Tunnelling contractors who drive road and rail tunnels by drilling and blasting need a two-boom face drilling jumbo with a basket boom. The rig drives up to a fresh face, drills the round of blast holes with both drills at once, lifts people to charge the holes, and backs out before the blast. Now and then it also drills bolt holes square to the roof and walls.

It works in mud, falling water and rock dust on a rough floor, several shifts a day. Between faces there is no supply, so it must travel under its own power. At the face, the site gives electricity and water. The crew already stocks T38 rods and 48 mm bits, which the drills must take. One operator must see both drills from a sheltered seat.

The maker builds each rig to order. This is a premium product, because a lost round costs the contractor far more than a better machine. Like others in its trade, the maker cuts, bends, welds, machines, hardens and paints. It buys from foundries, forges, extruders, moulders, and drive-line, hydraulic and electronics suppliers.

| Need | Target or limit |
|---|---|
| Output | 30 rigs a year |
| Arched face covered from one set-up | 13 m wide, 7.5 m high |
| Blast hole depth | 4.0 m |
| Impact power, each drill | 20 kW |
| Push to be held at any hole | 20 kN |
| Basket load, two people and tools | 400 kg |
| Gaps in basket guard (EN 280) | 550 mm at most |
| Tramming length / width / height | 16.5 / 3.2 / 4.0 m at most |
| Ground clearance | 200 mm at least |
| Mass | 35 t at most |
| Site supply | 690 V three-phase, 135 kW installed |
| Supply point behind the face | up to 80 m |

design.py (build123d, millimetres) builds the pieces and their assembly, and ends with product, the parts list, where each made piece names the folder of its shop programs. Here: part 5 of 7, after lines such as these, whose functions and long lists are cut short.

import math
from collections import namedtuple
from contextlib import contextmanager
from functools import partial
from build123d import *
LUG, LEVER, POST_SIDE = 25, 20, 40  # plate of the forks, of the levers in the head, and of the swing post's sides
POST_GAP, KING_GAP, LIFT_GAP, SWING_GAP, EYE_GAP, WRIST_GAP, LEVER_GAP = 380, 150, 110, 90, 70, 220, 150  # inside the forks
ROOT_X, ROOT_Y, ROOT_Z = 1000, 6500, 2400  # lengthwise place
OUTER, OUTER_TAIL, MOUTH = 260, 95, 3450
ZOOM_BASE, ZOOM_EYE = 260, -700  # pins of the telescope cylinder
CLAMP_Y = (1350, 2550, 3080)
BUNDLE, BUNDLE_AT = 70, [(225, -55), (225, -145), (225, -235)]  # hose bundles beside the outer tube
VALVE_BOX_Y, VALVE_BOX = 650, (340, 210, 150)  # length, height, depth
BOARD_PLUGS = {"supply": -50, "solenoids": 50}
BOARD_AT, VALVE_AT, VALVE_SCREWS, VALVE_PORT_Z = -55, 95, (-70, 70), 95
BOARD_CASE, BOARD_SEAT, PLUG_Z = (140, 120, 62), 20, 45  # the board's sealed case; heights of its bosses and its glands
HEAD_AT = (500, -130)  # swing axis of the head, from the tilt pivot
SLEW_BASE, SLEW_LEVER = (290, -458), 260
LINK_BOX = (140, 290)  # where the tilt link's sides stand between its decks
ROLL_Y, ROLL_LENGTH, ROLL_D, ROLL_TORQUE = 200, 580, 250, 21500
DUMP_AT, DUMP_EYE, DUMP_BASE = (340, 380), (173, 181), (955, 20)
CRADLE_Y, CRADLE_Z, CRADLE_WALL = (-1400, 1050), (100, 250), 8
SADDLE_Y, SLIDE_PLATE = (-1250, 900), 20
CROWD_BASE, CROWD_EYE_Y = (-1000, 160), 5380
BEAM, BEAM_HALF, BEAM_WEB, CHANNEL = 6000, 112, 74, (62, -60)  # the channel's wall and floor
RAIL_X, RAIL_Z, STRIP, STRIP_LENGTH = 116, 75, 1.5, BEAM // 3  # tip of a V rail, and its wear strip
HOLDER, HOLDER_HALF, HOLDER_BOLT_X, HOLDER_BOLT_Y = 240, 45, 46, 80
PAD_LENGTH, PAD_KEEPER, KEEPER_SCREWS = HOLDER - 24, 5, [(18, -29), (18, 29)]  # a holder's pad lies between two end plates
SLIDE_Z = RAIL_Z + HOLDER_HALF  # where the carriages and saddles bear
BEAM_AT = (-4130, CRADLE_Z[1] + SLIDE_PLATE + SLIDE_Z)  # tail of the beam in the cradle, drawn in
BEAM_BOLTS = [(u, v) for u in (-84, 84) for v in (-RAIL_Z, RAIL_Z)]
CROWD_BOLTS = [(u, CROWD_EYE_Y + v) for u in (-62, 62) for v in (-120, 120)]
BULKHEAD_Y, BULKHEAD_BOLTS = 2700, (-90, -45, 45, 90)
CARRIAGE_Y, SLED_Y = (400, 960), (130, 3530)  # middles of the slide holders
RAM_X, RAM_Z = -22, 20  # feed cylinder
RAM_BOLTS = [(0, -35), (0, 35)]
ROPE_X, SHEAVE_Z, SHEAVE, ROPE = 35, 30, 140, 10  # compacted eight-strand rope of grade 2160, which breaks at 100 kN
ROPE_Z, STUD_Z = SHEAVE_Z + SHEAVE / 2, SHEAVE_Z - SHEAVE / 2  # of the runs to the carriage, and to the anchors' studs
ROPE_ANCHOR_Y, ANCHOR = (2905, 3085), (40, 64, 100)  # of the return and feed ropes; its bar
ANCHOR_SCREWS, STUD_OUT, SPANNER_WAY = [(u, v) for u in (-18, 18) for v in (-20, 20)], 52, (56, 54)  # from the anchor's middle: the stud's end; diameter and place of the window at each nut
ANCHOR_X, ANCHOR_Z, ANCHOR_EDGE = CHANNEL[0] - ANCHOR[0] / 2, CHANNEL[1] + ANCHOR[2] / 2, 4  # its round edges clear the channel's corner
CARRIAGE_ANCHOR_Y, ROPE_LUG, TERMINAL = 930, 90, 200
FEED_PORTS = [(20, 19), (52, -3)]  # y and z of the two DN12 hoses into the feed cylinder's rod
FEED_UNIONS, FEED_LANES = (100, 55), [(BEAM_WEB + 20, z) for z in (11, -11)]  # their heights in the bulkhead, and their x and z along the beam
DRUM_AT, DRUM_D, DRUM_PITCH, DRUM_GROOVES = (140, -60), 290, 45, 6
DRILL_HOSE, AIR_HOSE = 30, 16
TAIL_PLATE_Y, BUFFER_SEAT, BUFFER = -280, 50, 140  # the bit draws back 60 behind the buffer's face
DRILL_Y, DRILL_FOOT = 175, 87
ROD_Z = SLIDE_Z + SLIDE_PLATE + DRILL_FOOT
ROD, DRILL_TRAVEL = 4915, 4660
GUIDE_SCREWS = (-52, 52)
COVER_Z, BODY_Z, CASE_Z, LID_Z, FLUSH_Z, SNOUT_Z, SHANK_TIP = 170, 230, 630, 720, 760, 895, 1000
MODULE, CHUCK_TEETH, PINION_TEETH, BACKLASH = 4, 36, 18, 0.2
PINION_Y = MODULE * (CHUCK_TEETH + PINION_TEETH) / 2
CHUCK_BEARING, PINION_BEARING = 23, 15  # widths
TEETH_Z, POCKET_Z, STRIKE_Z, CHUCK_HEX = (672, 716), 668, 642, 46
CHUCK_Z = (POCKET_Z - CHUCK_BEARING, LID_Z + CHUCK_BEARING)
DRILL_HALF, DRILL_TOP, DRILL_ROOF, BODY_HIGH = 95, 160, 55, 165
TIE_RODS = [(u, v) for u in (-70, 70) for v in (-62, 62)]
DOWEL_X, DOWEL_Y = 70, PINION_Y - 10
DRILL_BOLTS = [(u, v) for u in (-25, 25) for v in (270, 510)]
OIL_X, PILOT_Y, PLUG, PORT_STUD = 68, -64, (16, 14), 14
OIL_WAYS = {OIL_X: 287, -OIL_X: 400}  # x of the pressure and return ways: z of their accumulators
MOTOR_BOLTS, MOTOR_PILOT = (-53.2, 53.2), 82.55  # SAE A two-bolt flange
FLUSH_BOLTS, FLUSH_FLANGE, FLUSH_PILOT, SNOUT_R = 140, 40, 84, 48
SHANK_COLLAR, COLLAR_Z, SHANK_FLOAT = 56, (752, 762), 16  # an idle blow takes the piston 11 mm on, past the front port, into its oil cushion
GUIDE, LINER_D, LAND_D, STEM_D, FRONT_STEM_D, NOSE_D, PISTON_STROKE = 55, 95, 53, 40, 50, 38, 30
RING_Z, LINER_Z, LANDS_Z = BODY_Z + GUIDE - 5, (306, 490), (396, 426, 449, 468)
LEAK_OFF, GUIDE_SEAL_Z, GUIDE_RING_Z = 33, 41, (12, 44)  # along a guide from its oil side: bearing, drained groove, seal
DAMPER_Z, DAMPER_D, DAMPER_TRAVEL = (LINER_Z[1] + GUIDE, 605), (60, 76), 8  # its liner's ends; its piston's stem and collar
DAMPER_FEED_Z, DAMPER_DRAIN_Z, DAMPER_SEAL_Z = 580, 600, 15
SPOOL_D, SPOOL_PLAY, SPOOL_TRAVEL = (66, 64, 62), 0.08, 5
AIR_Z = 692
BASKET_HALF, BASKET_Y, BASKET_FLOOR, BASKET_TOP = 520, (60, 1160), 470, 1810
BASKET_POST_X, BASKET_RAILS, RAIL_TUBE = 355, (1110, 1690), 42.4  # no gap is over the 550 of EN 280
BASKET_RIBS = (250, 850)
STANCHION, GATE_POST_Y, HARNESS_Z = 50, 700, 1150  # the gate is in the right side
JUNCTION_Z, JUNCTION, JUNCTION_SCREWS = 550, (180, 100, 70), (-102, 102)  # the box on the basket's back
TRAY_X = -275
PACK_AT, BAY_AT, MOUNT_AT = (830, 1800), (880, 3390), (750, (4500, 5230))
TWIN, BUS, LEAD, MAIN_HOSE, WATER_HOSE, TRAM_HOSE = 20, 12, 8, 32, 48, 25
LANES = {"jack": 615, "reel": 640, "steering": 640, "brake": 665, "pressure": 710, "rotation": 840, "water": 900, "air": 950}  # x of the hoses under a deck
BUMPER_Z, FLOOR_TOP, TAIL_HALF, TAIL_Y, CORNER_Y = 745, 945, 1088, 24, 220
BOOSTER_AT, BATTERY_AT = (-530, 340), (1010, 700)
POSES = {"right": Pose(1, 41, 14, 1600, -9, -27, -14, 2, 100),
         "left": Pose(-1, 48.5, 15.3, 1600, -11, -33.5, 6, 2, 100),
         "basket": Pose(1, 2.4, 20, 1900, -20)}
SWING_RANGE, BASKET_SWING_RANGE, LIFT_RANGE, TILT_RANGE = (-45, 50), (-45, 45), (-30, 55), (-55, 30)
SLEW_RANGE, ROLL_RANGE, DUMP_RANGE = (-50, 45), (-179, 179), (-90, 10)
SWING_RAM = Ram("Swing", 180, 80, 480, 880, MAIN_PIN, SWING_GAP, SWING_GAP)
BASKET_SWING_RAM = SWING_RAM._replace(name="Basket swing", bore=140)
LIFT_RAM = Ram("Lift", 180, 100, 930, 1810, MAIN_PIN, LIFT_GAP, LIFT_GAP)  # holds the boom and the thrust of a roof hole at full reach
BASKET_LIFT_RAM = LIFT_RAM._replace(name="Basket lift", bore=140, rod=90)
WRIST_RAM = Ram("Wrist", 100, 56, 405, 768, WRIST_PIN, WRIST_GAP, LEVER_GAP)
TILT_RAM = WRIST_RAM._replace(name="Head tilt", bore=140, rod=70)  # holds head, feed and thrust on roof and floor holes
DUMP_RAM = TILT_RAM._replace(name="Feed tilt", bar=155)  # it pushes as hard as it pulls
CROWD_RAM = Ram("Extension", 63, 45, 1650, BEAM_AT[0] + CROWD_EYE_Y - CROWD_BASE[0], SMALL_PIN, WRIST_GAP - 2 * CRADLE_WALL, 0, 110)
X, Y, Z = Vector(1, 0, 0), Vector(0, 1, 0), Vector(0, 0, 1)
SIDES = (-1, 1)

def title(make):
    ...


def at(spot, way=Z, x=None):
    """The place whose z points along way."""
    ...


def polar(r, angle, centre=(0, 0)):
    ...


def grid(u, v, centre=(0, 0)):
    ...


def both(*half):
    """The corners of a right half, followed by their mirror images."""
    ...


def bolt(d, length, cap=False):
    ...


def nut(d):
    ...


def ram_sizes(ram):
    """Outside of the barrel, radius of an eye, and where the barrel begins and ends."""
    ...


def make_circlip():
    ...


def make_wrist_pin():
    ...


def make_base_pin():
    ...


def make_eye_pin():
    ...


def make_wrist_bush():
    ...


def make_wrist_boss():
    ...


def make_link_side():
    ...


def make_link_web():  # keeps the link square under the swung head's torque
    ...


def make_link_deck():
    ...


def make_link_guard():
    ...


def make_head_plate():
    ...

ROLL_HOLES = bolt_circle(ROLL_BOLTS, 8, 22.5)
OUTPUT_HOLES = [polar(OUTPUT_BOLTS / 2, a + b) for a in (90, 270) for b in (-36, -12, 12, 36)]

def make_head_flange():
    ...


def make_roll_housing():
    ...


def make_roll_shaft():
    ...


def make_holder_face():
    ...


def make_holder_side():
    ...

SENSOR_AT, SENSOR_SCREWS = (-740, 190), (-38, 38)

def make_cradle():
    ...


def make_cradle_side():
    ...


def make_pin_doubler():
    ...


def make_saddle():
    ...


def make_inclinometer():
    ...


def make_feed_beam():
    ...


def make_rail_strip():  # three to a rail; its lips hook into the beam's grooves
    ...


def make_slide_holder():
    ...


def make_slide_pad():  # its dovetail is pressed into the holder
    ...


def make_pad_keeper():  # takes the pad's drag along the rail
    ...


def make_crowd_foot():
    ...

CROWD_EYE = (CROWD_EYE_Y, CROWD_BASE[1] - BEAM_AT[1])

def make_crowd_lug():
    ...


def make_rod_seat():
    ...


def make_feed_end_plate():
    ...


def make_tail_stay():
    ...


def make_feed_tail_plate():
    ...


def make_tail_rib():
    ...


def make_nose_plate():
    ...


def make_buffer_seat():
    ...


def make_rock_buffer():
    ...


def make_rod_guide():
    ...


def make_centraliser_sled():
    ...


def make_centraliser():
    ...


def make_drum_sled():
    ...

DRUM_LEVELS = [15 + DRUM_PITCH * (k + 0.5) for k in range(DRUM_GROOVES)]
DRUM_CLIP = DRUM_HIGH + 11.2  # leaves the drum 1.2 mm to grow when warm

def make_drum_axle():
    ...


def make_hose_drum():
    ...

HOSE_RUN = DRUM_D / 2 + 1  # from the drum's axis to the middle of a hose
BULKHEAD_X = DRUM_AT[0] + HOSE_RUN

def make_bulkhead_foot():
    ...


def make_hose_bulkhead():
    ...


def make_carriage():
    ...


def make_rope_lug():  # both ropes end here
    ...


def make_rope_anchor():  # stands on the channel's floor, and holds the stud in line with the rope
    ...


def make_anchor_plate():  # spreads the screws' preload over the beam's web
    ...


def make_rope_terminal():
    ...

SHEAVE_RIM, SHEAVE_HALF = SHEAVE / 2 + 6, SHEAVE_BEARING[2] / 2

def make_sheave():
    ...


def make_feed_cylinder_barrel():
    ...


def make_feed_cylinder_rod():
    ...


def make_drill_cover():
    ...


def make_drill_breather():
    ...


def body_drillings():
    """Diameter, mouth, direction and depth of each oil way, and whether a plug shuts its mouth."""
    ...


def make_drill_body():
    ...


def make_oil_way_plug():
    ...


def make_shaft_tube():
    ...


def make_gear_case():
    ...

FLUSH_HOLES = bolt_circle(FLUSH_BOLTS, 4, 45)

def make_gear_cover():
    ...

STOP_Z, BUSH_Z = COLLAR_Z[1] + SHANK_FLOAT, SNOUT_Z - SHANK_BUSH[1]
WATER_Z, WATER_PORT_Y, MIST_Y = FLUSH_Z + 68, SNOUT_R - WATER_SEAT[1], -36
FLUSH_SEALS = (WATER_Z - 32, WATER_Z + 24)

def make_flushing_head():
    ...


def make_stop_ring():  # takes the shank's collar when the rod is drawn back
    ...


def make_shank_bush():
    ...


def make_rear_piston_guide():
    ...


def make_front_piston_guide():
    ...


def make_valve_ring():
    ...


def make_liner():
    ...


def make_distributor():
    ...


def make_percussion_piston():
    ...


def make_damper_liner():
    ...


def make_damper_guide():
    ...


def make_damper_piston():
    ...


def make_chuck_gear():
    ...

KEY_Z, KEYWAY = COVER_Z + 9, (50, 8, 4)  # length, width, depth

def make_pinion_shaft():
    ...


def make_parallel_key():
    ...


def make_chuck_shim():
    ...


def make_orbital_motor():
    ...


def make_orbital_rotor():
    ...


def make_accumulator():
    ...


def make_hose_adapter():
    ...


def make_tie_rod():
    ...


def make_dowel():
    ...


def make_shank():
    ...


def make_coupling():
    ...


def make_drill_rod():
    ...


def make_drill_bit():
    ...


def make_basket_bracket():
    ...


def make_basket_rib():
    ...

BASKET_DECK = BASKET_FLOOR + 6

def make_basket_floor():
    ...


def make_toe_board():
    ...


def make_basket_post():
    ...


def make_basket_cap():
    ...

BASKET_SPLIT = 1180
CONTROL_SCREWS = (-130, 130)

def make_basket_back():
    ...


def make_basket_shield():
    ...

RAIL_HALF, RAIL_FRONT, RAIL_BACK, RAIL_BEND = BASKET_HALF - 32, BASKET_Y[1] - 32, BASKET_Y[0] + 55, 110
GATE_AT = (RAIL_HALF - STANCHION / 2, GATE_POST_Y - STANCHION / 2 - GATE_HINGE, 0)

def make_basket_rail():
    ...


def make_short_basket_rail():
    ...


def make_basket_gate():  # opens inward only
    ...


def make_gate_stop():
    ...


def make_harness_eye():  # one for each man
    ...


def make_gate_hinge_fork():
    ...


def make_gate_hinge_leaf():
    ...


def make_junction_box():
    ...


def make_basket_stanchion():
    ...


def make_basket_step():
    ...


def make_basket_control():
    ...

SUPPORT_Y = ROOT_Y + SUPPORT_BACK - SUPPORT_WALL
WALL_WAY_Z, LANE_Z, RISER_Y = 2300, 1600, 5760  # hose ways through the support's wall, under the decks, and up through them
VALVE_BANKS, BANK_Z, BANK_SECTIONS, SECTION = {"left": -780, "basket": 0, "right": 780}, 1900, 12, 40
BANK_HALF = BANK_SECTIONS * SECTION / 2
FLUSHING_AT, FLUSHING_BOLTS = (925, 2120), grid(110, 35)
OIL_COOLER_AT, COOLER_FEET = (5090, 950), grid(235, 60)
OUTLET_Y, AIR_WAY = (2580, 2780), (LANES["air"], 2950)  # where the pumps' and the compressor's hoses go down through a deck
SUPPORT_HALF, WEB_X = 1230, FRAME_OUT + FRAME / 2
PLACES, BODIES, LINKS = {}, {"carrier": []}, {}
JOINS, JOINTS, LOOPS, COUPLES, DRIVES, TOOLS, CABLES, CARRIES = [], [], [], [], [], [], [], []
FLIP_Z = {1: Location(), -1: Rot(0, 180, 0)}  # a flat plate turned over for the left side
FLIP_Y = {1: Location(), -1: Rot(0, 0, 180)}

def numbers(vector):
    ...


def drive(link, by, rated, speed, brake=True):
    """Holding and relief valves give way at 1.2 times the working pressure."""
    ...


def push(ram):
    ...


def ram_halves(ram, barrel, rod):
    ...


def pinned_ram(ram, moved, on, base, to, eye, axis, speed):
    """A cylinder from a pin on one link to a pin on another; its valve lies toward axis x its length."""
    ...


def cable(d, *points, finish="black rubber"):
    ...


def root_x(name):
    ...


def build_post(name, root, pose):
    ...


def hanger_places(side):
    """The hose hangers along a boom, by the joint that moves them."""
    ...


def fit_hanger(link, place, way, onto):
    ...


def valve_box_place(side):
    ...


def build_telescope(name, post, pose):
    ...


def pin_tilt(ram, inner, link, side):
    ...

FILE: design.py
def build_head(name, inner, pose):
    side, level = pose.side, HEAD_AT[1]
    link = inner.hinge(f"{name} head tilt", (0, 0, 0), X, pose.tilt, TILT_RANGE)
    with link.group(f"{name} tilt link", Y):
        sides = link.pair(make_link_side, (LEVER_GAP + LEVER) / 2)
        seat = link.put(make_wrist_boss, at((0, 0, 0), X, Z), X, weld=sides)
        web = link.put(make_link_web, Pos(0, LINK_BOX[1] - LUG, level), weld=sides)
        decks = [link.put(make_link_deck, Pos(0, 0, level + s * (WRIST_GAP + LUG) / 2) * FLIP_Z[side], Z * s, weld=[*sides, web]) for s in SIDES]
        link.put(make_link_guard, Pos(0, 0, level) * FLIP_Z[side], X * side, weld=decks)
        fit_hanger(link, *hanger_places(side)["head tilt"], -Z, decks[0])
        link.bushes(seat, make_wrist_bush, WRIST_GAP, (0, 0, 0), X)
    pin_tilt(TILT_RAM, inner, link, side)

    head = link.hinge(f"{name} head swing", (0, *HEAD_AT), -Z * side, pose.slew, SLEW_RANGE)
    flange = head * at((0, ROLL_Y, 0), Y, -X)
    base, eye = (side * SLEW_BASE[0], SLEW_BASE[1], level), (side * SLEW_LEVER, 0, 0)
    link.step(pinned_ram(WRIST_RAM, head, link, base, head, eye, Z * side, 10), Y, 1200)
    link.pin(make_wrist_pin, base, Z)
    with link.group(f"{name} head", Y):
        face = flange.put(make_head_flange)
        plates = [head.put(make_head_plate, Pos(0, 0, s * (LEVER_GAP + LEVER) / 2) * FLIP_Z[side], -Y, weld=face) for s in SIDES]
        fit_hanger(head, *hanger_places(side)["head swing"], -Z, face)
        seat = head.put(make_wrist_boss, FLIP_Y[-side], weld=plates)
        head.bushes(seat, make_wrist_bush, WRIST_GAP, (0, 0, 0), Z)
    link.pin(make_wrist_pin, (0, *HEAD_AT), Z)
    head.pin(make_eye_pin, eye, Z)

    holder = head.hinge(f"{name} roll-over", (0, ROLL_Y + ROLL_LENGTH, 0), Y * side, pose.roll, ROLL_RANGE)
    output = holder * at((0, 0, 0), Y, -X)
    drive(holder, flange.step([flange.place(make_roll_housing), output.place(make_roll_shaft, Pos(0, 0, -ROLL_LENGTH))]), ROLL_TORQUE, 20)
    flange.screw_each(bolt(20, 50, True), Z, [(u, v, 30) for u, v in ROLL_HOLES])
    with holder.group(f"{name} feed holder", Y):
        face = output.put(make_holder_face)
        sides = holder.pair(make_holder_side, (LEVER_GAP + LEVER) / 2, weld=face)
        seat = holder.put(make_wrist_boss, at((0, *DUMP_AT), X, -Y), X, weld=sides)
        holder.bushes(seat, make_wrist_bush, WRIST_GAP, (0, *DUMP_AT), X)
    output.screw(bolt(20, 55, True), Z, [(u, v, LUG) for u, v in OUTPUT_HOLES])
    return holder


def fit_holders(link, name, y, up):
    """Two padded holders on the upper or lower rails of the beam whose frame link has, bolted to the plate that bears on them."""
    for s in SIDES:
        rail = link * at((s * RAIL_X, y, up * RAIL_Z), Z * up, X * s)
        with rail.group(f"{name} holder {len(PLACES.get('Slide holder', [])) + 1}", X, 300):
            rail.put(make_slide_pad, way=Y, press=rail.put(make_slide_holder))
            for end in SIDES:
                rail.put(make_pad_keeper, Pos(0, end * (PAD_LENGTH + PAD_KEEPER) / 2, 0), Y * end, 30)
                rail.screw(bolt(8, 20), Y * end, [(u, end * (PAD_LENGTH / 2 + PAD_KEEPER), v) for u, v in KEEPER_SCREWS], 30)
    link.screw_each(bolt(16, 50), Z * up, [(u, v, up * (SLIDE_Z + SLIDE_PLATE)) for u, v in grid(RAIL_X + HOLDER_BOLT_X, HOLDER_BOLT_Y, (0, y))])


def fit_bearings(sizes, housing, shaft_link, shaft, wide):
    """One on each end of the shaft; gives the outer rings."""
    return [housing.step([housing.place(f"{size} bearing outer", Pos(0, 0, z)), shaft_link.place(f"{size} bearing inner", Pos(0, 0, z), press=shaft)], way)[0]
            for size, z, way in zip(sizes, (POCKET_Z - wide, LID_Z), (-Z, Z))]


def build_drill(name, drill):
    chuck = drill.hinge(f"{name} rotation", (0, 0, 0), Z)
    pinion = drill.hinge(f"{name} drill motor", (0, PINION_Y, 0), Z)
    piston = drill.slide(f"{name} percussion", (0, 0, 0), Z, 0, (-PISTON_STROKE, 0), holds_by="load")  # oil shuttles piston and distributor
    spool = drill.slide(f"{name} distributor", (0, 0, RING_Z), Z, 0, (0, SPOOL_TRAVEL), holds_by="load")
    shank = chuck.slide(f"{name} shank", (0, 0, 0), Z, 0, (0, SHANK_FLOAT), holds_by="load")  # the rock keeps it against the damper
    damper = drill.slide(f"{name} damper", (0, 0, 0), Z, 0, (-DAMPER_TRAVEL, 0), holds_by="load")
    upper = drill * Pos(0, PINION_Y, 0)
    case = drill.put(make_gear_case)
    with drill.group(f"{name} chuck"):
        gear = chuck.put(make_chuck_gear)
        rings = fit_bearings(("Chuck", "Chuck"), drill, chuck, gear, CHUCK_BEARING)
    with drill.group(f"{name} pinion"):
        shaft = pinion.put(make_pinion_shaft)
        rings += fit_bearings(("Pinion", "Free"), upper, pinion, shaft, PINION_BEARING)
        pinion.put(make_parallel_key, Pos(0, 0, KEY_Z), X, press=shaft)
    drill.pair(make_dowel, DOWEL_X, DOWEL_Y, LID_Z - 12, Z, press=case)
    JOINS.extend([ring, case, "press"] for ring in rings[::2])
    drill.put(make_chuck_shim, Pos(0, 0, CHUCK_Z[1]))
    drill.put(make_gear_cover, press=rings[1::2])
    shank.put(make_shank)
    with drill.group(f"{name} flushing head"):
        gland = drill.put(make_flushing_head)
        drill.put(f"Rod seal {STEM_D}", Pos(0, 0, FLUSH_SEALS[0]), -Z, press=gland)  # seals and O-rings are sprung into their grooves
        drill.put(f"Rod seal {STEM_D}", at((0, 0, FLUSH_SEALS[1] + 8), -Z), press=gland)
        drill.put(make_stop_ring, Pos(0, 0, STOP_Z), -Z, press=gland)
        drill.put(make_shank_bush, Pos(0, 0, BUSH_Z), press=gland)
    drill.screw(bolt(16, 65, True), Z, [(u, v, FLUSH_Z + FLUSH_FLANGE) for u, v in FLUSH_HOLES])

    def guide(piece, stem, z, way, seal=GUIDE_SEAL_Z, o_rings=GUIDE_RING_Z):
        seat = drill * at((0, 0, z), way)
        with drill.group(f"{name} {title(piece).lower()}", -Z):
            bush = seat.put(piece)
            seat.put(f"Rod seal {stem}", at((0, 0, seal + 8), -Z), press=bush)
            for level, side in zip(o_rings, (-Z, Z)):
                seat.put("Guide O-ring", Pos(0, 0, level), side, press=bush)

    guide(make_damper_guide, FRONT_STEM_D, DAMPER_Z[1], Z, DAMPER_SEAL_Z, [DAMPER_SEAL_Z])
    damper.put(make_damper_piston, way=-Z)
    with drill.group(f"{name} damper liner", -Z):
        liner = drill.put(make_damper_liner)
        for seal in (f"Rod seal {DAMPER_D[0]}", "Guide O-ring"):
            drill.put(seal, Pos(0, 0, DAMPER_Z[0] + DAMPER_SEAL_Z), -Z, press=liner)
    guide(make_front_piston_guide, FRONT_STEM_D, LINER_Z[1], Z)
    with drill.group(f"{name} drill body", -Z):
        body = drill.put(make_drill_body)
        for _, mouth, way, _, plugged in body_drillings():
            if plugged:
                drill.put(make_oil_way_plug, at(mouth, way), -way, 30, press=body)
    drill.put(make_liner, way=-Z)
    piston.put(make_percussion_piston, way=-Z)
    spool.put(make_distributor, way=-Z)
    drill.put(make_valve_ring, way=-Z)
    guide(make_rear_piston_guide, STEM_D, RING_Z, -Z)
    upper.put(make_shaft_tube, way=-Z)
    with drill.group(f"{name} drill cover", -Z):
        drill.put(make_drill_cover)
        drill.pair("Oil way O-ring", OIL_X, 0, BODY_Z - 0.75, Z, 30)
    drill.screw(make_tie_rod, -Z, [(u, v, COVER_Z - 20) for u, v in TIE_RODS], 700)
    drill.screw(nut(16), -Z, [(u, v, COVER_Z) for u, v in TIE_RODS])
    drill.screw(make_hose_adapter, -Z, [(x, 0, COVER_Z) for x in OIL_WAYS])
    drill.screw(make_drill_breather, -Z, [(0, 0, COVER_Z)])
    drill.screw(make_hose_adapter, Y, [(0, WATER_PORT_Y, WATER_Z)])
    drill.screw(make_hose_adapter, X, [(DRILL_HALF, 0, AIR_Z)])
    motor = drill.step([upper.place(make_orbital_motor, Pos(0, 0, COVER_Z)), pinion.place(make_orbital_rotor, Pos(0, 0, COVER_Z))], -Z)
    upper.screw(bolt(12, 35, True), -Z, [(u, 0, COVER_Z - 16) for u in MOTOR_BOLTS])
    COUPLES.append({"follows": pinion.name, "drive": chuck.name, "ratio": -CHUCK_TEETH / PINION_TEETH, "between": [shaft, gear]})
    drive(chuck, motor, 625, 1500, False)
    return shank


def fit_rod_guide(link, y):
    link.put(make_rod_guide, at((0, y, ROD_Z), Y), Y, 100)
    link.screw(bolt(10, 22), Y, [(u, y + 10, ROD_Z) for u in GUIDE_SCREWS])


def build_feed(name, holder, pose):
    side, deck = pose.side, SLIDE_Z + SLIDE_PLATE
    cradle = holder.hinge(f"{name} feed tilt", (0, *DUMP_AT), X, pose.dump, DUMP_RANGE)
    beam = cradle.slide(f"{name} feed extension", (0, *BEAM_AT), Y, pose.crowd, (0, CROWD_RAM.stroke))
    carriage = beam.slide(f"{name} drill travel", (0, 0, 0), Y, 0, (0, DRILL_TRAVEL))
    sled = beam.slide(f"{name} feed cylinder", (0, 0, 0), Y, 0, (0, DRILL_TRAVEL / 2))
    drum = sled.hinge(f"{name} hose drum", (side * DRUM_AT[0], DRUM_AT[1], deck), Z)
    drill = carriage * at((0, DRILL_Y, ROD_Z), Y, -X)

    with cradle.group(f"{name} cradle"):
        channel = cradle.put(make_cradle)
        for piece, spot in ((make_cradle_side, (0, 0)), (make_pin_doubler, CROWD_BASE)):
            cradle.pair(piece, (WRIST_GAP + LUG) / 2, *spot, weld=channel)
        for y in SADDLE_Y:
            cradle.put(make_saddle, Pos(0, y, CRADLE_Z[1]), weld=channel)
        sensor = cradle * at((side * WRIST_GAP / 2, *SENSOR_AT), X * side)
        sensor.put(make_inclinometer)
        sensor.screw(bolt(6, 14), Z, [(u, 0, 6) for u in SENSOR_SCREWS])
    cradle.pin(make_wrist_pin, (0, 0, 0), X * side)
    cradle.step(pinned_ram(DUMP_RAM, cradle, cradle, (0, *DUMP_BASE), holder, (0, *DUMP_EYE), X, 10), Y - Z)
    cradle.pin(make_wrist_pin, (0, *DUMP_BASE), X * side)
    holder.pin(make_eye_pin, (0, *DUMP_EYE), X * side)
    halves = ram_halves(CROWD_RAM, cradle * Pos(0, *CROWD_BASE), beam * Pos(0, CROWD_EYE[0] - CROWD_RAM.closed, CROWD_EYE[1]))
    drive(beam, cradle.step(halves, Y, 2400), push(CROWD_RAM), 200)
    cradle.pin(make_base_pin, (0, *CROWD_BASE), X * side)

    with beam.group(f"{name} feed"):
        beam.put(make_feed_beam)
        for y in range(0, BEAM, STRIP_LENGTH):
            beam.step([beam.place(make_rail_strip, Pos(u, y, v) * FLIP_Z[1 if u > 0 else -1]) for u, v in grid(RAIL_X, RAIL_Z)], Y, BEAM - y + 100)
        for rope, y, s in zip(("return", "feed"), ROPE_ANCHOR_Y, SIDES):
            stud = beam * at((ROPE_X, y, STUD_Z), Y * s)
            with beam.group(f"{name} {rope} rope tensioner"):
                stud.put(make_rope_terminal, Pos(0, 0, -STUD_OUT))
                stud.put(nut(16), Pos(0, 0, ANCHOR[1] / 2), -Z)
                beam.put(make_rope_anchor, Pos(ANCHOR_X, y, 0), -Y * s)
                stud.screw(nut(16), -Z, [-Z * ANCHOR[1] / 2])
            beam.put(make_anchor_plate, Pos(BEAM_WEB, y, 0), X)
            beam.screw(bolt(12, 35, True), X, [(BEAM_WEB + 6, y + u, v) for u, v in ANCHOR_SCREWS])
        with beam.group(f"{name} rope drive"):
            ram = beam.step([beam.place(make_feed_cylinder_rod), sled.place(make_feed_cylinder_barrel)])
            for end, y in zip(("rear", "front"), SLED_Y):
                trunnion = sled * at((ROPE_X, y, SHEAVE_Z), X)
                wheel, ring = trunnion.hinge(f"{name} {end} sheave", (0, 0, 0), Z), Pos(0, 0, -SHEAVE_HALF)
                with trunnion.group(f"{name} {end} sheave", Z, 100):
                    sheave = wheel.put(make_sheave)
                    wheel.step([wheel.place("Sheave bearing outer", ring, press=sheave), trunnion.place("Sheave bearing inner", ring)], -Z, 60)
                trunnion.put(make_circlip, Pos(0, 0, SHEAVE_HALF + 0.05))
        with beam.group(f"{name} feed tail", -Y):
            plate = beam.put(make_feed_end_plate)
            stays = beam.pair(make_tail_stay, 52, way=-Y, weld=plate)
            plate = beam.put(make_feed_tail_plate, Pos(0, TAIL_PLATE_Y + 12, 0), -Y, weld=stays)
            beam.pair(make_tail_rib, 52, TAIL_PLATE_Y, way=-Y, weld=plate)
        beam.screw(bolt(16, 50), -Y, [(u, -SLIDE_PLATE, v) for u, v in BEAM_BOLTS])
        beam.screw(bolt(20, 55, True), -Y, [(RAM_X, -SLIDE_PLATE, RAM_Z)])
        with beam.group(f"{name} extension bracket", -Z):
            lugs = beam.pair(make_crowd_lug, (EYE_GAP + LUG) / 2, weld=beam.put(make_crowd_foot, Pos(0, 0, -BEAM_HALF)))
            beam.put(make_rod_seat, at((0, *CROWD_EYE), Y), -Z, weld=lugs)
        beam.screw(bolt(12, 35, True), -Z, [(u, v, -BEAM_HALF - 12) for u, v in CROWD_BOLTS])

        with sled.group(f"{name} drum sled"):
            plate = sled.put(make_drum_sled, Pos(0, 0, SLIDE_Z if side > 0 else deck) * FLIP_Z[side])
            sled.put(make_drum_axle, Pos(side * DRUM_AT[0], DRUM_AT[1], deck), weld=plate)
        with sled.group(f"{name} middle centraliser"):
            sled.put(make_centraliser, Pos(0, SLED_Y[1] + 90, 0), weld=sled.put(make_centraliser_sled, Pos(0, SLED_Y[1], SLIDE_Z)))
            fit_rod_guide(sled, SLED_Y[1] + 90 + SLIDE_PLATE)
        for y in SLED_Y:
            sled.screw(bolt(16, 50), Z, [(u, y + v, deck) for u, v in RAM_BOLTS])
            fit_holders(sled, name, y, 1)
        drum.put(make_hose_drum)
        sled.put(make_circlip, Pos(side * DRUM_AT[0], DRUM_AT[1], deck + DRUM_CLIP))

        with carriage.group(f"{name} drill on carriage"):
            shank = build_drill(name, drill)
            with carriage.group(f"{name} carriage", -Z):
                carriage.put(make_rope_lug, Pos(ROPE_X, CARRIAGE_ANCHOR_Y, 0), -Z, weld=carriage.put(make_carriage, Pos(0, 0, SLIDE_Z)))
                for s in SIDES:
                    carriage.screw(make_rope_terminal, Y * s, [(ROPE_X, CARRIAGE_ANCHOR_Y + s * (ROPE_LUG / 2 - 24), ROPE_Z)])
            carriage.screw(bolt(16, 45), -Z, [(u, DRILL_Y + v, SLIDE_Z) for u, v in DRILL_BOLTS])
        for y in CARRIAGE_Y:
            fit_holders(carriage, name, y, 1)
        for x, z in OIL_WAYS.items():
            drill.screw(make_accumulator, X * math.copysign(1, x), [(math.copysign(DRILL_HALF, x), 0, z)])
        with beam.group(f"{name} bulkhead", X * side):
            foot = beam.put(make_bulkhead_foot, Pos(side * (BEAM_WEB + 4), BULKHEAD_Y, 0))
            beam.put(make_hose_bulkhead, Pos(0, BULKHEAD_Y, 0) * FLIP_Y[side], X * side, weld=foot)
        beam.screw(bolt(8, 20), X * side, [(side * (BEAM_WEB + 8), BULKHEAD_Y + v, 0) for v in BULKHEAD_BOLTS])
        with beam.group(f"{name} feed nose", Y):
            beam.put(make_buffer_seat, at((0, BEAM + SLIDE_PLATE, 0), Y), Y, weld=beam.put(make_nose_plate, Pos(0, BEAM, 0)))
        beam.screw(bolt(16, 50), Y, [(u, BEAM + SLIDE_PLATE, v) for u, v in BEAM_BOLTS])
        CARRIES.append({"on": beam.screw(make_rock_buffer, Y, [(0, BEAM + SLIDE_PLATE + BUFFER_SEAT, 0)]), "newtons": 20000, "way": numbers(beam.way(-Y))})
        fit_rod_guide(beam, BEAM + SLIDE_PLATE)
        shank.put(make_coupling, Pos(0, 0, SHANK_TIP), travel=200)
        shank.put(make_drill_rod, Pos(0, 0, SHANK_TIP), travel=ROD + 200)
        bit = shank.put(make_drill_bit, Pos(0, 0, SHANK_TIP + ROD))
    for y in SADDLE_Y:
        fit_holders(cradle * Pos(0, 0, BEAM_AT[1]), name, y, -1)
    beam.screw(bolt(20, 55, True), Y, [(0, CROWD_EYE[0] + LUG, CROWD_EYE[1])], 60)

    COUPLES.append({"follows": carriage.name, "drive": sled.name, "ratio": 2, "cable": True})
    drive(sled, ram, 50000, 250)
    TOOLS.append({"on": bit, "at": numbers(shank.spot(0, 0, SHANK_TIP + ROD + 60)), "payload_kg": 0})  # feed, drill and rod are the boom's load
    for y, anchor, s in zip(SLED_Y, ROPE_ANCHOR_Y, SIDES):  # return rope and feed rope, 25 kN at most
        wrap = [sled.through(ROPE_X, y + s * u * SHEAVE / 2, SHEAVE_Z + v * SHEAVE / 2, (0, -s * v, u)) for u, v in (polar(1, a) for a in range(-90, 91, 45))]
        cable(ROPE, beam.through(ROPE_X, anchor + s * (TERMINAL - STUD_OUT), STUD_Z, Y * s), *wrap,
              carriage.through(ROPE_X, CARRIAGE_ANCHOR_Y + s * (ROPE_LUG / 2 - 24 + TERMINAL), ROPE_Z, -Y * s), finish="steel")


def build_basket(inner, pose):
    basket = inner.hinge("basket levelling", (0, 0, 0), X, pose.tilt, TILT_RANGE)
    with basket.group("basket", Y):
        floor = basket.put(make_basket_floor, Pos(0, 0, BASKET_FLOOR))
        brackets = basket.pair(make_basket_bracket, (LEVER_GAP + LEVER) / 2, weld=floor)
        seat = basket.put(make_wrist_boss, at((0, 0, 0), X, Z - Y), X, weld=brackets)
        for s, bracket in zip(SIDES, brackets):
            for y in BASKET_RIBS:
                basket.put(make_basket_rib, Pos(0, y, 0) * FLIP_Y[s], X * s, weld=[floor, bracket])
        basket.put(make_basket_step, Pos(0, sum(BASKET_RIBS) / 2, 0), -Z, weld=floor)
        posts = basket.pair(make_basket_post, BASKET_POST_X, BASKET_Y[0] + 40, BASKET_DECK, weld=floor)
        basket.put(make_basket_back, Pos(0, BASKET_Y[0] + 20, 0), -Y, weld=[*posts, floor])
        basket.put(make_basket_shield, Pos(0, BASKET_Y[0] + 20, 0), -Y, weld=posts)
        basket.put(make_basket_cap, Pos(0, BASKET_Y[0] + 40, BASKET_TOP), weld=posts)
        front, left, right, gate_post = (basket.put(make_basket_stanchion, Pos(x, y, BASKET_DECK), weld=floor)
                                         for x, y in ((0, RAIL_FRONT), (-RAIL_HALF, RAIL_BACK), (RAIL_HALF, RAIL_BACK), (RAIL_HALF, GATE_POST_Y)))
        for s, rail, rear, post in zip(SIDES, (make_basket_rail, make_short_basket_rail), (left, gate_post), posts):
            basket.put(make_toe_board, Pos(0, 0, BASKET_DECK + 85) * FLIP_Z[s], [Z * 1000, X * s * 300, Z * 600], weld=floor)
            for z in BASKET_RAILS:
                basket.put(rail, Pos(0, 0, z) * FLIP_Z[s], X * s + Y, weld=[front, rear])
            basket.put(make_harness_eye, Pos(s * (BASKET_POST_X - 40), BASKET_Y[0] + 65, HARNESS_Z) * FLIP_Y[s], Y, 200, weld=post)
        basket.put(make_gate_stop, Pos(RAIL_HALF + STANCHION / 2, RAIL_BACK, sum(BASKET_RAILS) / 2), X, weld=right)
        gate = basket.hinge("basket gate", GATE_AT, -Z, 0, (0, 90), holds_by="hand")  # it falls shut when it is let go
        hinges = [basket.step([basket.place(make_gate_hinge_fork, Pos(GATE_AT) * Pos(0, 0, z), weld=gate_post), gate.place(make_gate_hinge_leaf, Pos(0, 0, z))], X) for z in BASKET_RAILS]
        gate.put(make_basket_gate, way=-X, travel=200, weld=[leaf for _, leaf in hinges])
        basket.bushes(seat, make_wrist_bush, WRIST_GAP, (0, 0, 0), X)
        station = basket * at((0, BASKET_Y[0] + 26, BASKET_SPLIT + 300), Y, -X)
        station.put(make_basket_control)
        station.screw(bolt(6, 14), Z, [(u, 0, 8) for u in CONTROL_SCREWS])
        junction = basket * at((0, BASKET_Y[0] + 20, JUNCTION_Z), -Y)
        junction.put(make_junction_box)
        junction.screw(bolt(6, 20), Z, [(u, 0, 6) for u in JUNCTION_SCREWS])
        junction.screw(nut(6), -Z, [(u, 0, -4) for u in JUNCTION_SCREWS])
    TOOLS.append({"on": floor, "at": numbers(basket.spot(0, sum(BASKET_Y) / 2, BASKET_DECK)), "payload_kg": 400})
    CARRIES.append({"on": [floor], "newtons": 4000})
    pin_tilt(WRIST_RAM, inner, basket, 1)


def build_booms(carrier):
    roots = {name: carrier * Pos(root_x(name), ROOT_Y, ROOT_Z) for name in POSES}
    posts = {name: build_post(name, roots[name], pose) for name, pose in POSES.items()}
    for name, pose in reversed(POSES.items()):
        inner = build_telescope(name, posts[name], pose)
        dress_root(carrier, name, pose.side)
        if name == "basket":
            build_basket(inner, pose)
            dress_basket(carrier)
        else:
            build_feed(name, build_head(name, inner, pose), pose)
            dress_boom(carrier, name, pose.side)
            dress_feed(name, pose.side)



HOSE_GREY = "#3a3d47 rubber"
BANK_BACK, BANK_TOP, BANK_MIDDLE = SUPPORT_Y - 140, BANK_Z + 75, SUPPORT_Y - 100
BANK_END = VALVE_BANKS["right"] + BANK_HALF
BOOM_PORT_X = OUTER / 2 + VALVE_PORT_Z
DRILL_BUNDLES = [DRUM_LEVELS[:4], DRUM_LEVELS[4:]]  # oil; air and water


def laid(link, d, *corners):
    """Points along straight runs, with bends of three diameters' radius and a little more."""
    corners = [Vector(c) for c in corners]
    ways = [(b - a).normalized() for a, b in zip(corners, corners[1:])]
    points = [(corners[0], ways[0])]
    for corner, before, after in zip(corners[1:], ways, ways[1:]):
        reach = 3.2 * d * max(math.tan(math.radians(before.get_angle(after) / 2)), 0.3)
        points += [(corner - before * reach, before), (corner + after * reach, after)]
    return [link.through(*spot, way) for spot, way in [*points, (corners[-1], ways[-1])]]


def run(link, d, *corners, **words):
    cable(d, *laid(link, d, *corners), **words)


def limbs(name, *joints):
    return [LINKS[f"{name} {joint}"] for joint in joints]


def port(joint, ram, way, lead=50):
    """The last two points of a twin line, which reaches the cylinder's valve from way."""
    outside, _, tail, _ = ram_sizes(ram)
    face = Vector(24 * way.X, tail + 80 + 60 * way.Y, outside / 2 + 22 + 18 * way.Z)
    return laid(LINKS[f"{joint} barrel"], TWIN, face + way * lead, face)


def hung(link, place, k):
    return link.through(*(place * Pos(BUNDLE_AT[k][0], 0, BUNDLE_AT[k][1])).position, Y)


def root_loop(carrier, side, off):
    """The loop that hangs beside a drill boom's post; off is a hose's place across it."""
    return [carrier.through(side * (1370 + max(off, -75) * 0.8), 5975 - off, 1680, Y * 0.4 - Z), carrier.through(side * 1440, 6400, 1370 - off, X * side * 0.6 + Y),
            carrier.through(side * (1600 + off), 6640 + off / 2, 1750, Z)]

def dress_root(carrier, name, side):
    """The bank's pressure, return and bus to the boom valve, and that valve's lines to the lift and telescope cylinders."""
    outer, basket, out = LINKS[f"{name} lift"], name == "basket", X * side
    box, end, back = outer * valve_box_place(side), VALVE_BOX[0] / 2, VALVE_BOX_Y + VALVE_AT - 45
    supply, solenoids = (BOARD_AT + x for x in BOARD_PLUGS.values())
    bank, level, plug = VALVE_BANKS[name] + (200 if basket else -side * 70), WALL_WAY_Z - 25, 12 + PLUG_Z
    beyond = Vector(bank, SUPPORT_Y + 80, level)
    way = laid(carrier, TWIN, (bank, BANK_MIDDLE, BANK_TOP), (bank, BANK_MIDDLE, level), beyond, beyond + Vector(60 if basket else 0, 0, -70))
    cable(TWIN, *way, *port(f"{name} swing", BASKET_SWING_RAM if basket else SWING_RAM, Y))
    cable(TWIN, *laid(box, TWIN, (VALVE_AT + 45, -side * 12, VALVE_PORT_Z), (end + 110, -side * 12, VALVE_PORT_Z), (end + 110, -side * 90, 25), (end + 110, -side * 300, 15)),
          LINKS[f"{name} lift barrel"].through(-side * 125, 560, 60, Z * 0.6 - Y), *port(f"{name} lift", BASKET_LIFT_RAM if basket else LIFT_RAM, Y))
    run(outer, TWIN, (side * BOOM_PORT_X, back, 24), (side * BOOM_PORT_X, 380, 24), (side * 190, 250, 190), (side * 60, -20, 250), (0, -20, 102), (0, 200, 102), (0, ZOOM_BASE + 99, 78))
    run(box, LEAD, (solenoids, 0, plug), (VALVE_AT - 45, 0, plug))
    for k, (d, x, y, z) in enumerate(((TRAM_HOSE, BOOM_PORT_X, back, -25), (TRAM_HOSE, BOOM_PORT_X, back, 0), (BUS, OUTER / 2 + plug, VALVE_BOX_Y + supply, 0))):
        if basket:
            lane, level = 366 - 26 * k, WALL_WAY_Z - 14
            rise = [*laid(carrier, d, (BANK_HALF, BANK_MIDDLE, BANK_Z + 26 * k), (lane, BANK_MIDDLE, BANK_Z + 26 * k), (lane, BANK_MIDDLE, level), (lane, ROOT_Y - 130, level)),
                    carrier.through(lane, ROOT_Y + 30 + 26 * k, 1900, -Z), carrier.through(lane, ROOT_Y + 280, 1450 + 26 * k, Y)]
        else:
            rise = [*laid(carrier, d, *((side * u, SUPPORT_Y - 36, BANK_Z + 26 * k) for u in (BANK_END, SUPPORT_HALF - 40))), *root_loop(carrier, side, -125 - 26 * k)]
        cable(d, *rise, outer.through(side * (x + 40), 210 - 26 * k, -180, Z), *laid(outer, d, (side * x, VALVE_BOX_Y - end - 30, z), (side * x, y, z)))


def bundle_level(levels):
    return SLIDE_Z + SLIDE_PLATE + sum(levels) / len(levels)


def dress_boom(carrier, name, side):
    """Three sleeved bundles: for the head's cylinders and sensors, for the oil of rock drill and feed, and for air and water."""
    outer, inner, link, head, cradle, beam = limbs(name, "lift", "telescope", "head tilt", "head swing", "feed tilt", "feed extension")
    out, places, sag = X * side, hanger_places(side), {"right": (900, 640), "left": (610, 940)}[name]
    starts = (side * BANK_END, BANK_MIDDLE, BANK_Z - 38), (side * BANK_END, BANK_MIDDLE, BANK_Z + 38), (side * (FLUSHING_AT[0] + 90), SUPPORT_Y - 95, FLUSHING_AT[1])
    for k, (x, z) in enumerate(BUNDLE_AT):
        off = 75 * (k - 1)
        way = [carrier.through(*starts[k], out), *root_loop(carrier, side, off),
               outer.through(side * (x + 90 + off), 520, z - 90, Y), outer.through(side * (x + 10), 900, z - 110, Y),
               *(hung(outer, place, k) for place in places["lift"]),
               outer.through(side * x, 3620 - off, -420 - off / 2, Y - Z * sag[0] / 700), outer.through(side * x, 4200, -sag[0] - off * 0.8, Y),
               inner.through(side * x, -1230 + off, -480 - off / 2, Y + Z * sag[0] / 600), hung(inner, *places["telescope"], k),
               inner.through(side * (x + off), -690, -620, -Z), inner.through(side * (x + off), -470, -1040, Y),
               link.through(side * (x + off), -110, -720, Z), hung(link, *places["head tilt"], k),
               head.through(side * (off - 170), -120, -560, -Z), head.through(side * 20, -100 + off, -900, out), head.through(side * (230 + off), -80, -520, Z),
               hung(head, *places["head swing"], k),
               head.through(side * (340 + off), 520, -sag[1] * 0.65, out * 0.4 + Y * 0.4 - Z), head.through(side * 660, 700, -sag[1] - off * 0.6, out),
               head.through(side * (900 + off), 800, -380, Z)]  # this loop pays out for the roll-over and the feed tilt
        if k:
            level = bundle_level(DRILL_BUNDLES[k - 1])
            way += [head.through(side * (690 + off), 850, 230, Z - out * 0.6), beam.through(side * (BULKHEAD_X + 60 + off), BULKHEAD_Y + 680, level - 260, Z - out * 0.4),
                    beam.through(side * BULKHEAD_X, BULKHEAD_Y + 300, level, -Y)]
        else:
            way += [cradle.through(side * 480, -620, -150, Z - out * 0.8), cradle.through(side * 190, -330, 150, Y)]
        cable(BUNDLE, *way, finish=HOSE_GREY)
    x, z = BUNDLE_AT[2]  # parallel holding: from the boom valve along the lowest bundle to the head tilt cylinder
    cable(TWIN, *laid(outer, TWIN, (side * BOOM_PORT_X, VALVE_BOX_Y + VALVE_AT + 45, 14), (side * BOOM_PORT_X, 900, 14)), outer.through(side * (x + 70), CLAMP_Y[0], z + 40, Y),
          outer.through(side * (x + 60), 2000, z, Y), outer.through(side * (x + 70), 2400, z - sag[0] / 4, Y), outer.through(side * (x + 68), 2900, z + 20, Y),
          outer.through(side * (x + 68), 3150, z, Y), outer.through(side * (x + 50), 3545, -460, Y - Z * sag[0] / 700), outer.through(side * (x + 20), 4200, -sag[0] - 110, Y),
          inner.through(side * (x - 90), -1050, -700, Y * 0.6 + Z), *port(f"{name} head tilt", TILT_RAM, Z))
    cable(TWIN, inner.through(side * 230, -830, -150, Y), inner.through(side * 180, -750, -290, -Z), *port(f"{name} head tilt", TILT_RAM, -out))
    cable(TWIN, link.through(side * 165, 110, -360, -Y), link.through(side * 150, -40, -250, Z - Y * 0.5), *port(f"{name} head swing", WRIST_RAM, Y, 30))
    run(head, TWIN, (side * 135, 230, -195), (side * 135, 450, -230), (0, 450, -230), (0, 450, -ROLL_D / 2 - 30))
    cable(TWIN, *laid(cradle, TWIN, (side * 190, -340, 140), (side * 190, 650, 140), (side * 190, 760, -50)), *port(f"{name} feed tilt", DUMP_RAM, out))
    run(cradle, TWIN, (side * 190, -340, 165), (side * 210, -160, 264), (0, -160, 264), (0, -330, 250), (0, -700, 225), (0, CROWD_BASE[0] + 219, 222))
    run(cradle, LEAD, (side * 170, -340, 165), (side * 145, -400, SENSOR_AT[1]), (side * 145, -640, SENSOR_AT[1]), (side * 130, SENSOR_AT[0] + 27, SENSOR_AT[1]))


def dress_feed(name, side):
    """Percussion pressure and return, two for rotation, shank air and flushing water: from the bulkhead round the drum to the drill."""
    beam, sled, carriage = limbs(name, "feed extension", "feed cylinder", "drill travel")
    cover, motor, air, water = DRILL_Y + COVER_Z, ROD_Z + PINION_Y, DRILL_Y + AIR_Z, DRILL_Y + WATER_Z
    ends = [*([carriage.through(-side * x, cover - 34, ROD_Z, Y)] for x in OIL_WAYS), *([carriage.through(0, DRILL_Y, motor + s * 20, Y)] for s in SIDES),
            laid(carriage, AIR_HOSE, (-185, cover + 100, motor), (-185, air, motor), (-185, air, ROD_Z), (-DRILL_HALF - 34, air, ROD_Z)),
            laid(carriage, DRILL_HOSE, (0, cover, ROD_Z + DRILL_TOP + 40), (0, water, ROD_Z + DRILL_TOP + 40), (0, water, ROD_Z + WATER_PORT_Y + 34))]
    for k, end in enumerate(ends):
        z, middle = bundle_level([DRUM_LEVELS[k]]), bundle_level(DRILL_BUNDLES[k > 3])
        round_drum = [(polar(HOSE_RUN, -a, DRUM_AT), polar(1, -a - 90)) for a in range(0, 181, 45)]
        cable(AIR_HOSE if k == 4 else DRILL_HOSE, beam.through(side * BULKHEAD_X, BULKHEAD_Y + 320, middle + (z - middle) / 3, -Y), beam.through(side * BULKHEAD_X, BULKHEAD_Y + 30, z, -Y),
              *(sled.through(side * u, v, z, (side * du, dv, 0)) for (u, v), (du, dv) in round_drum), *end)
    for (y, z), union, (waist, lane) in zip(FEED_PORTS, FEED_UNIONS, FEED_LANES):  # the feed cylinder's two hoses are clipped into the beam's waist
        corners = [(BULKHEAD_X, BULKHEAD_Y + 320, union + 130), (BULKHEAD_X, BULKHEAD_Y + 90, union), (BULKHEAD_X, BULKHEAD_Y - 70, union), (BULKHEAD_X - 60, BULKHEAD_Y - 200, lane),
                   (waist, BULKHEAD_Y - 450, lane), (waist, 400, lane), (165 - y / 2, 220, z), (165 - y / 2, y, z)]
        run(beam, TWIN, *((side * u, v, w) for u, v, w in corners), (RAM_X + side * 20, y, z))


def dress_basket(carrier):
    outer, inner, basket = limbs("basket", "lift", "telescope", "levelling")
    d, floor, lip, sag = 45, -60, CLAMP_Y[2] + 50, (4580, -1100)  # 3,650 hang between tray and hanger, which lie 3,400 apart at full stroke
    for k, x in enumerate((TRAY_X + 30, TRAY_X - 30)):
        lane, level, z = -340 - 48 * k, WALL_WAY_Z - 35, BANK_Z + 45 - 50 * k
        way = [*laid(carrier, d, (60 - BANK_HALF, BANK_BACK + 25, z), (lane, BANK_BACK + 25, z), (lane, BANK_BACK - 10, level), (lane, ROOT_Y - 20, level))[2:],
               carrier.through(lane, ROOT_Y + 170, 1950, -Z), carrier.through(lane, ROOT_Y + 480, 1550, Y), outer.through(x - 30, 500, -500, Y * 0.5 + Z),
               outer.through(x, 900, floor, Y), outer.through(x, lip, floor, Y), outer.through(x, sag[0], sag[1] - 50 * k, Y), hung(inner, *hanger_places(-1)["telescope"], k)]
        cable(d, carrier.through(-BANK_HALF, BANK_BACK + 25, z, Z * 0.4 - X), *way, inner.through(-230, -740, BUNDLE_AT[k][1] - 20, Y), finish=HOSE_GREY)
    x = TRAY_X + 100  # parallel holding: from the boom valve over the tube and through the tray to the levelling cylinder
    cable(TWIN, *laid(outer, TWIN, (BOOM_PORT_X, VALVE_BOX_Y + VALVE_AT + 45, 14), (BOOM_PORT_X, 1050, 14), (170, 1100, 160), (x, 1200, 160), (x, 1400, floor - 15), (x, lip, floor - 15)),
          outer.through(x, *sag, Y), inner.through(-80, -1150, -750, Y + Z * 0.6), *port("basket levelling", WRIST_RAM, Z))
    cable(TWIN, inner.through(-230, -750, -255, Y), inner.through(-160, -660, -290, X), *port("basket levelling", WRIST_RAM, X))
    back, post = BASKET_Y[0] - 15, -BASKET_POST_X - 47
    cable(BUS, inner.through(-230, -750, -165, Y), inner.through(-230, -250, -330, Y), basket.through(-200, -60, 150, Z), basket.through(-40, back - 10, BASKET_FLOOR - 40, Z),
          basket.through(-40, back - 10, JUNCTION_Z - JUNCTION[1] / 2, Z))
    cable(BUS, basket.through(-JUNCTION[0] / 2, back - 10, JUNCTION_Z - 20, -X), basket.through(-290, back - 5, BASKET_FLOOR - 30, -X),
          *laid(basket, BUS, (post, back, BASKET_FLOOR + 110), (post, back, BASKET_SPLIT + 200), (post, back + 115, BASKET_SPLIT + 300), (-112, back + 115, BASKET_SPLIT + 300)))


def riser(x, level=BANK_Z):
    """From a lane under a deck up into the back of a valve bank or a flushing valve."""
    return [(x, RISER_Y, LANE_Z), (x, RISER_Y, level), (x, BANK_BACK, level)]


def lay_water_and_air(c):  # but for the water hose at the tail
    (x, y), z, water, air = BOOSTER_AT, FLOOR_TOP + 95, -LANES["water"], -LANES["air"]
    cooler, top, level = OIL_COOLER_AT[0], OIL_COOLER_AT[1] + 130, FLUSHING_AT[1]
    cable(WATER_HOSE, c.through(x + 230, y - 60, z, -Y), c.through(-290, -120, 800, -Z), c.through(-210, -200, 300, -Z), c.through(-130, -520, WATER_HOSE / 2, -Y), finish="#7d8188 rubber")
    run(c, MAIN_HOSE, (x - 150, y, z), (x - 270, y, z), (x - 290, 900, 1450), (water, 1100, LANE_Z), (water, cooler - 160, LANE_Z), (water, cooler - 160, top))  # it takes the oil's heat away
    run(c, MAIN_HOSE, (water, cooler + 160, top), (water, cooler + 160, LANE_Z), *riser(water, level))
    run(c, TWIN, (air, BAY_AT[1] - 300, 1800), (air, AIR_WAY[1], 1800), (air, AIR_WAY[1], LANE_Z), *riser(air, level))
    for d, x, z in ((MAIN_HOSE, water, 2300), (TWIN, air, 2345)):  # on from the left drill's flushing valve to the right one's
        run(c, d, *both((x, BANK_BACK + 30, level + 60), (x, BANK_BACK + 30, z), (-700, RISER_Y + 40, z)))
    for s in SIDES:
        run(c, LEAD, (s * FLUSHING_AT[0], BANK_MIDDLE, BANK_TOP), (s * FLUSHING_AT[0], BANK_MIDDLE, level - 60))
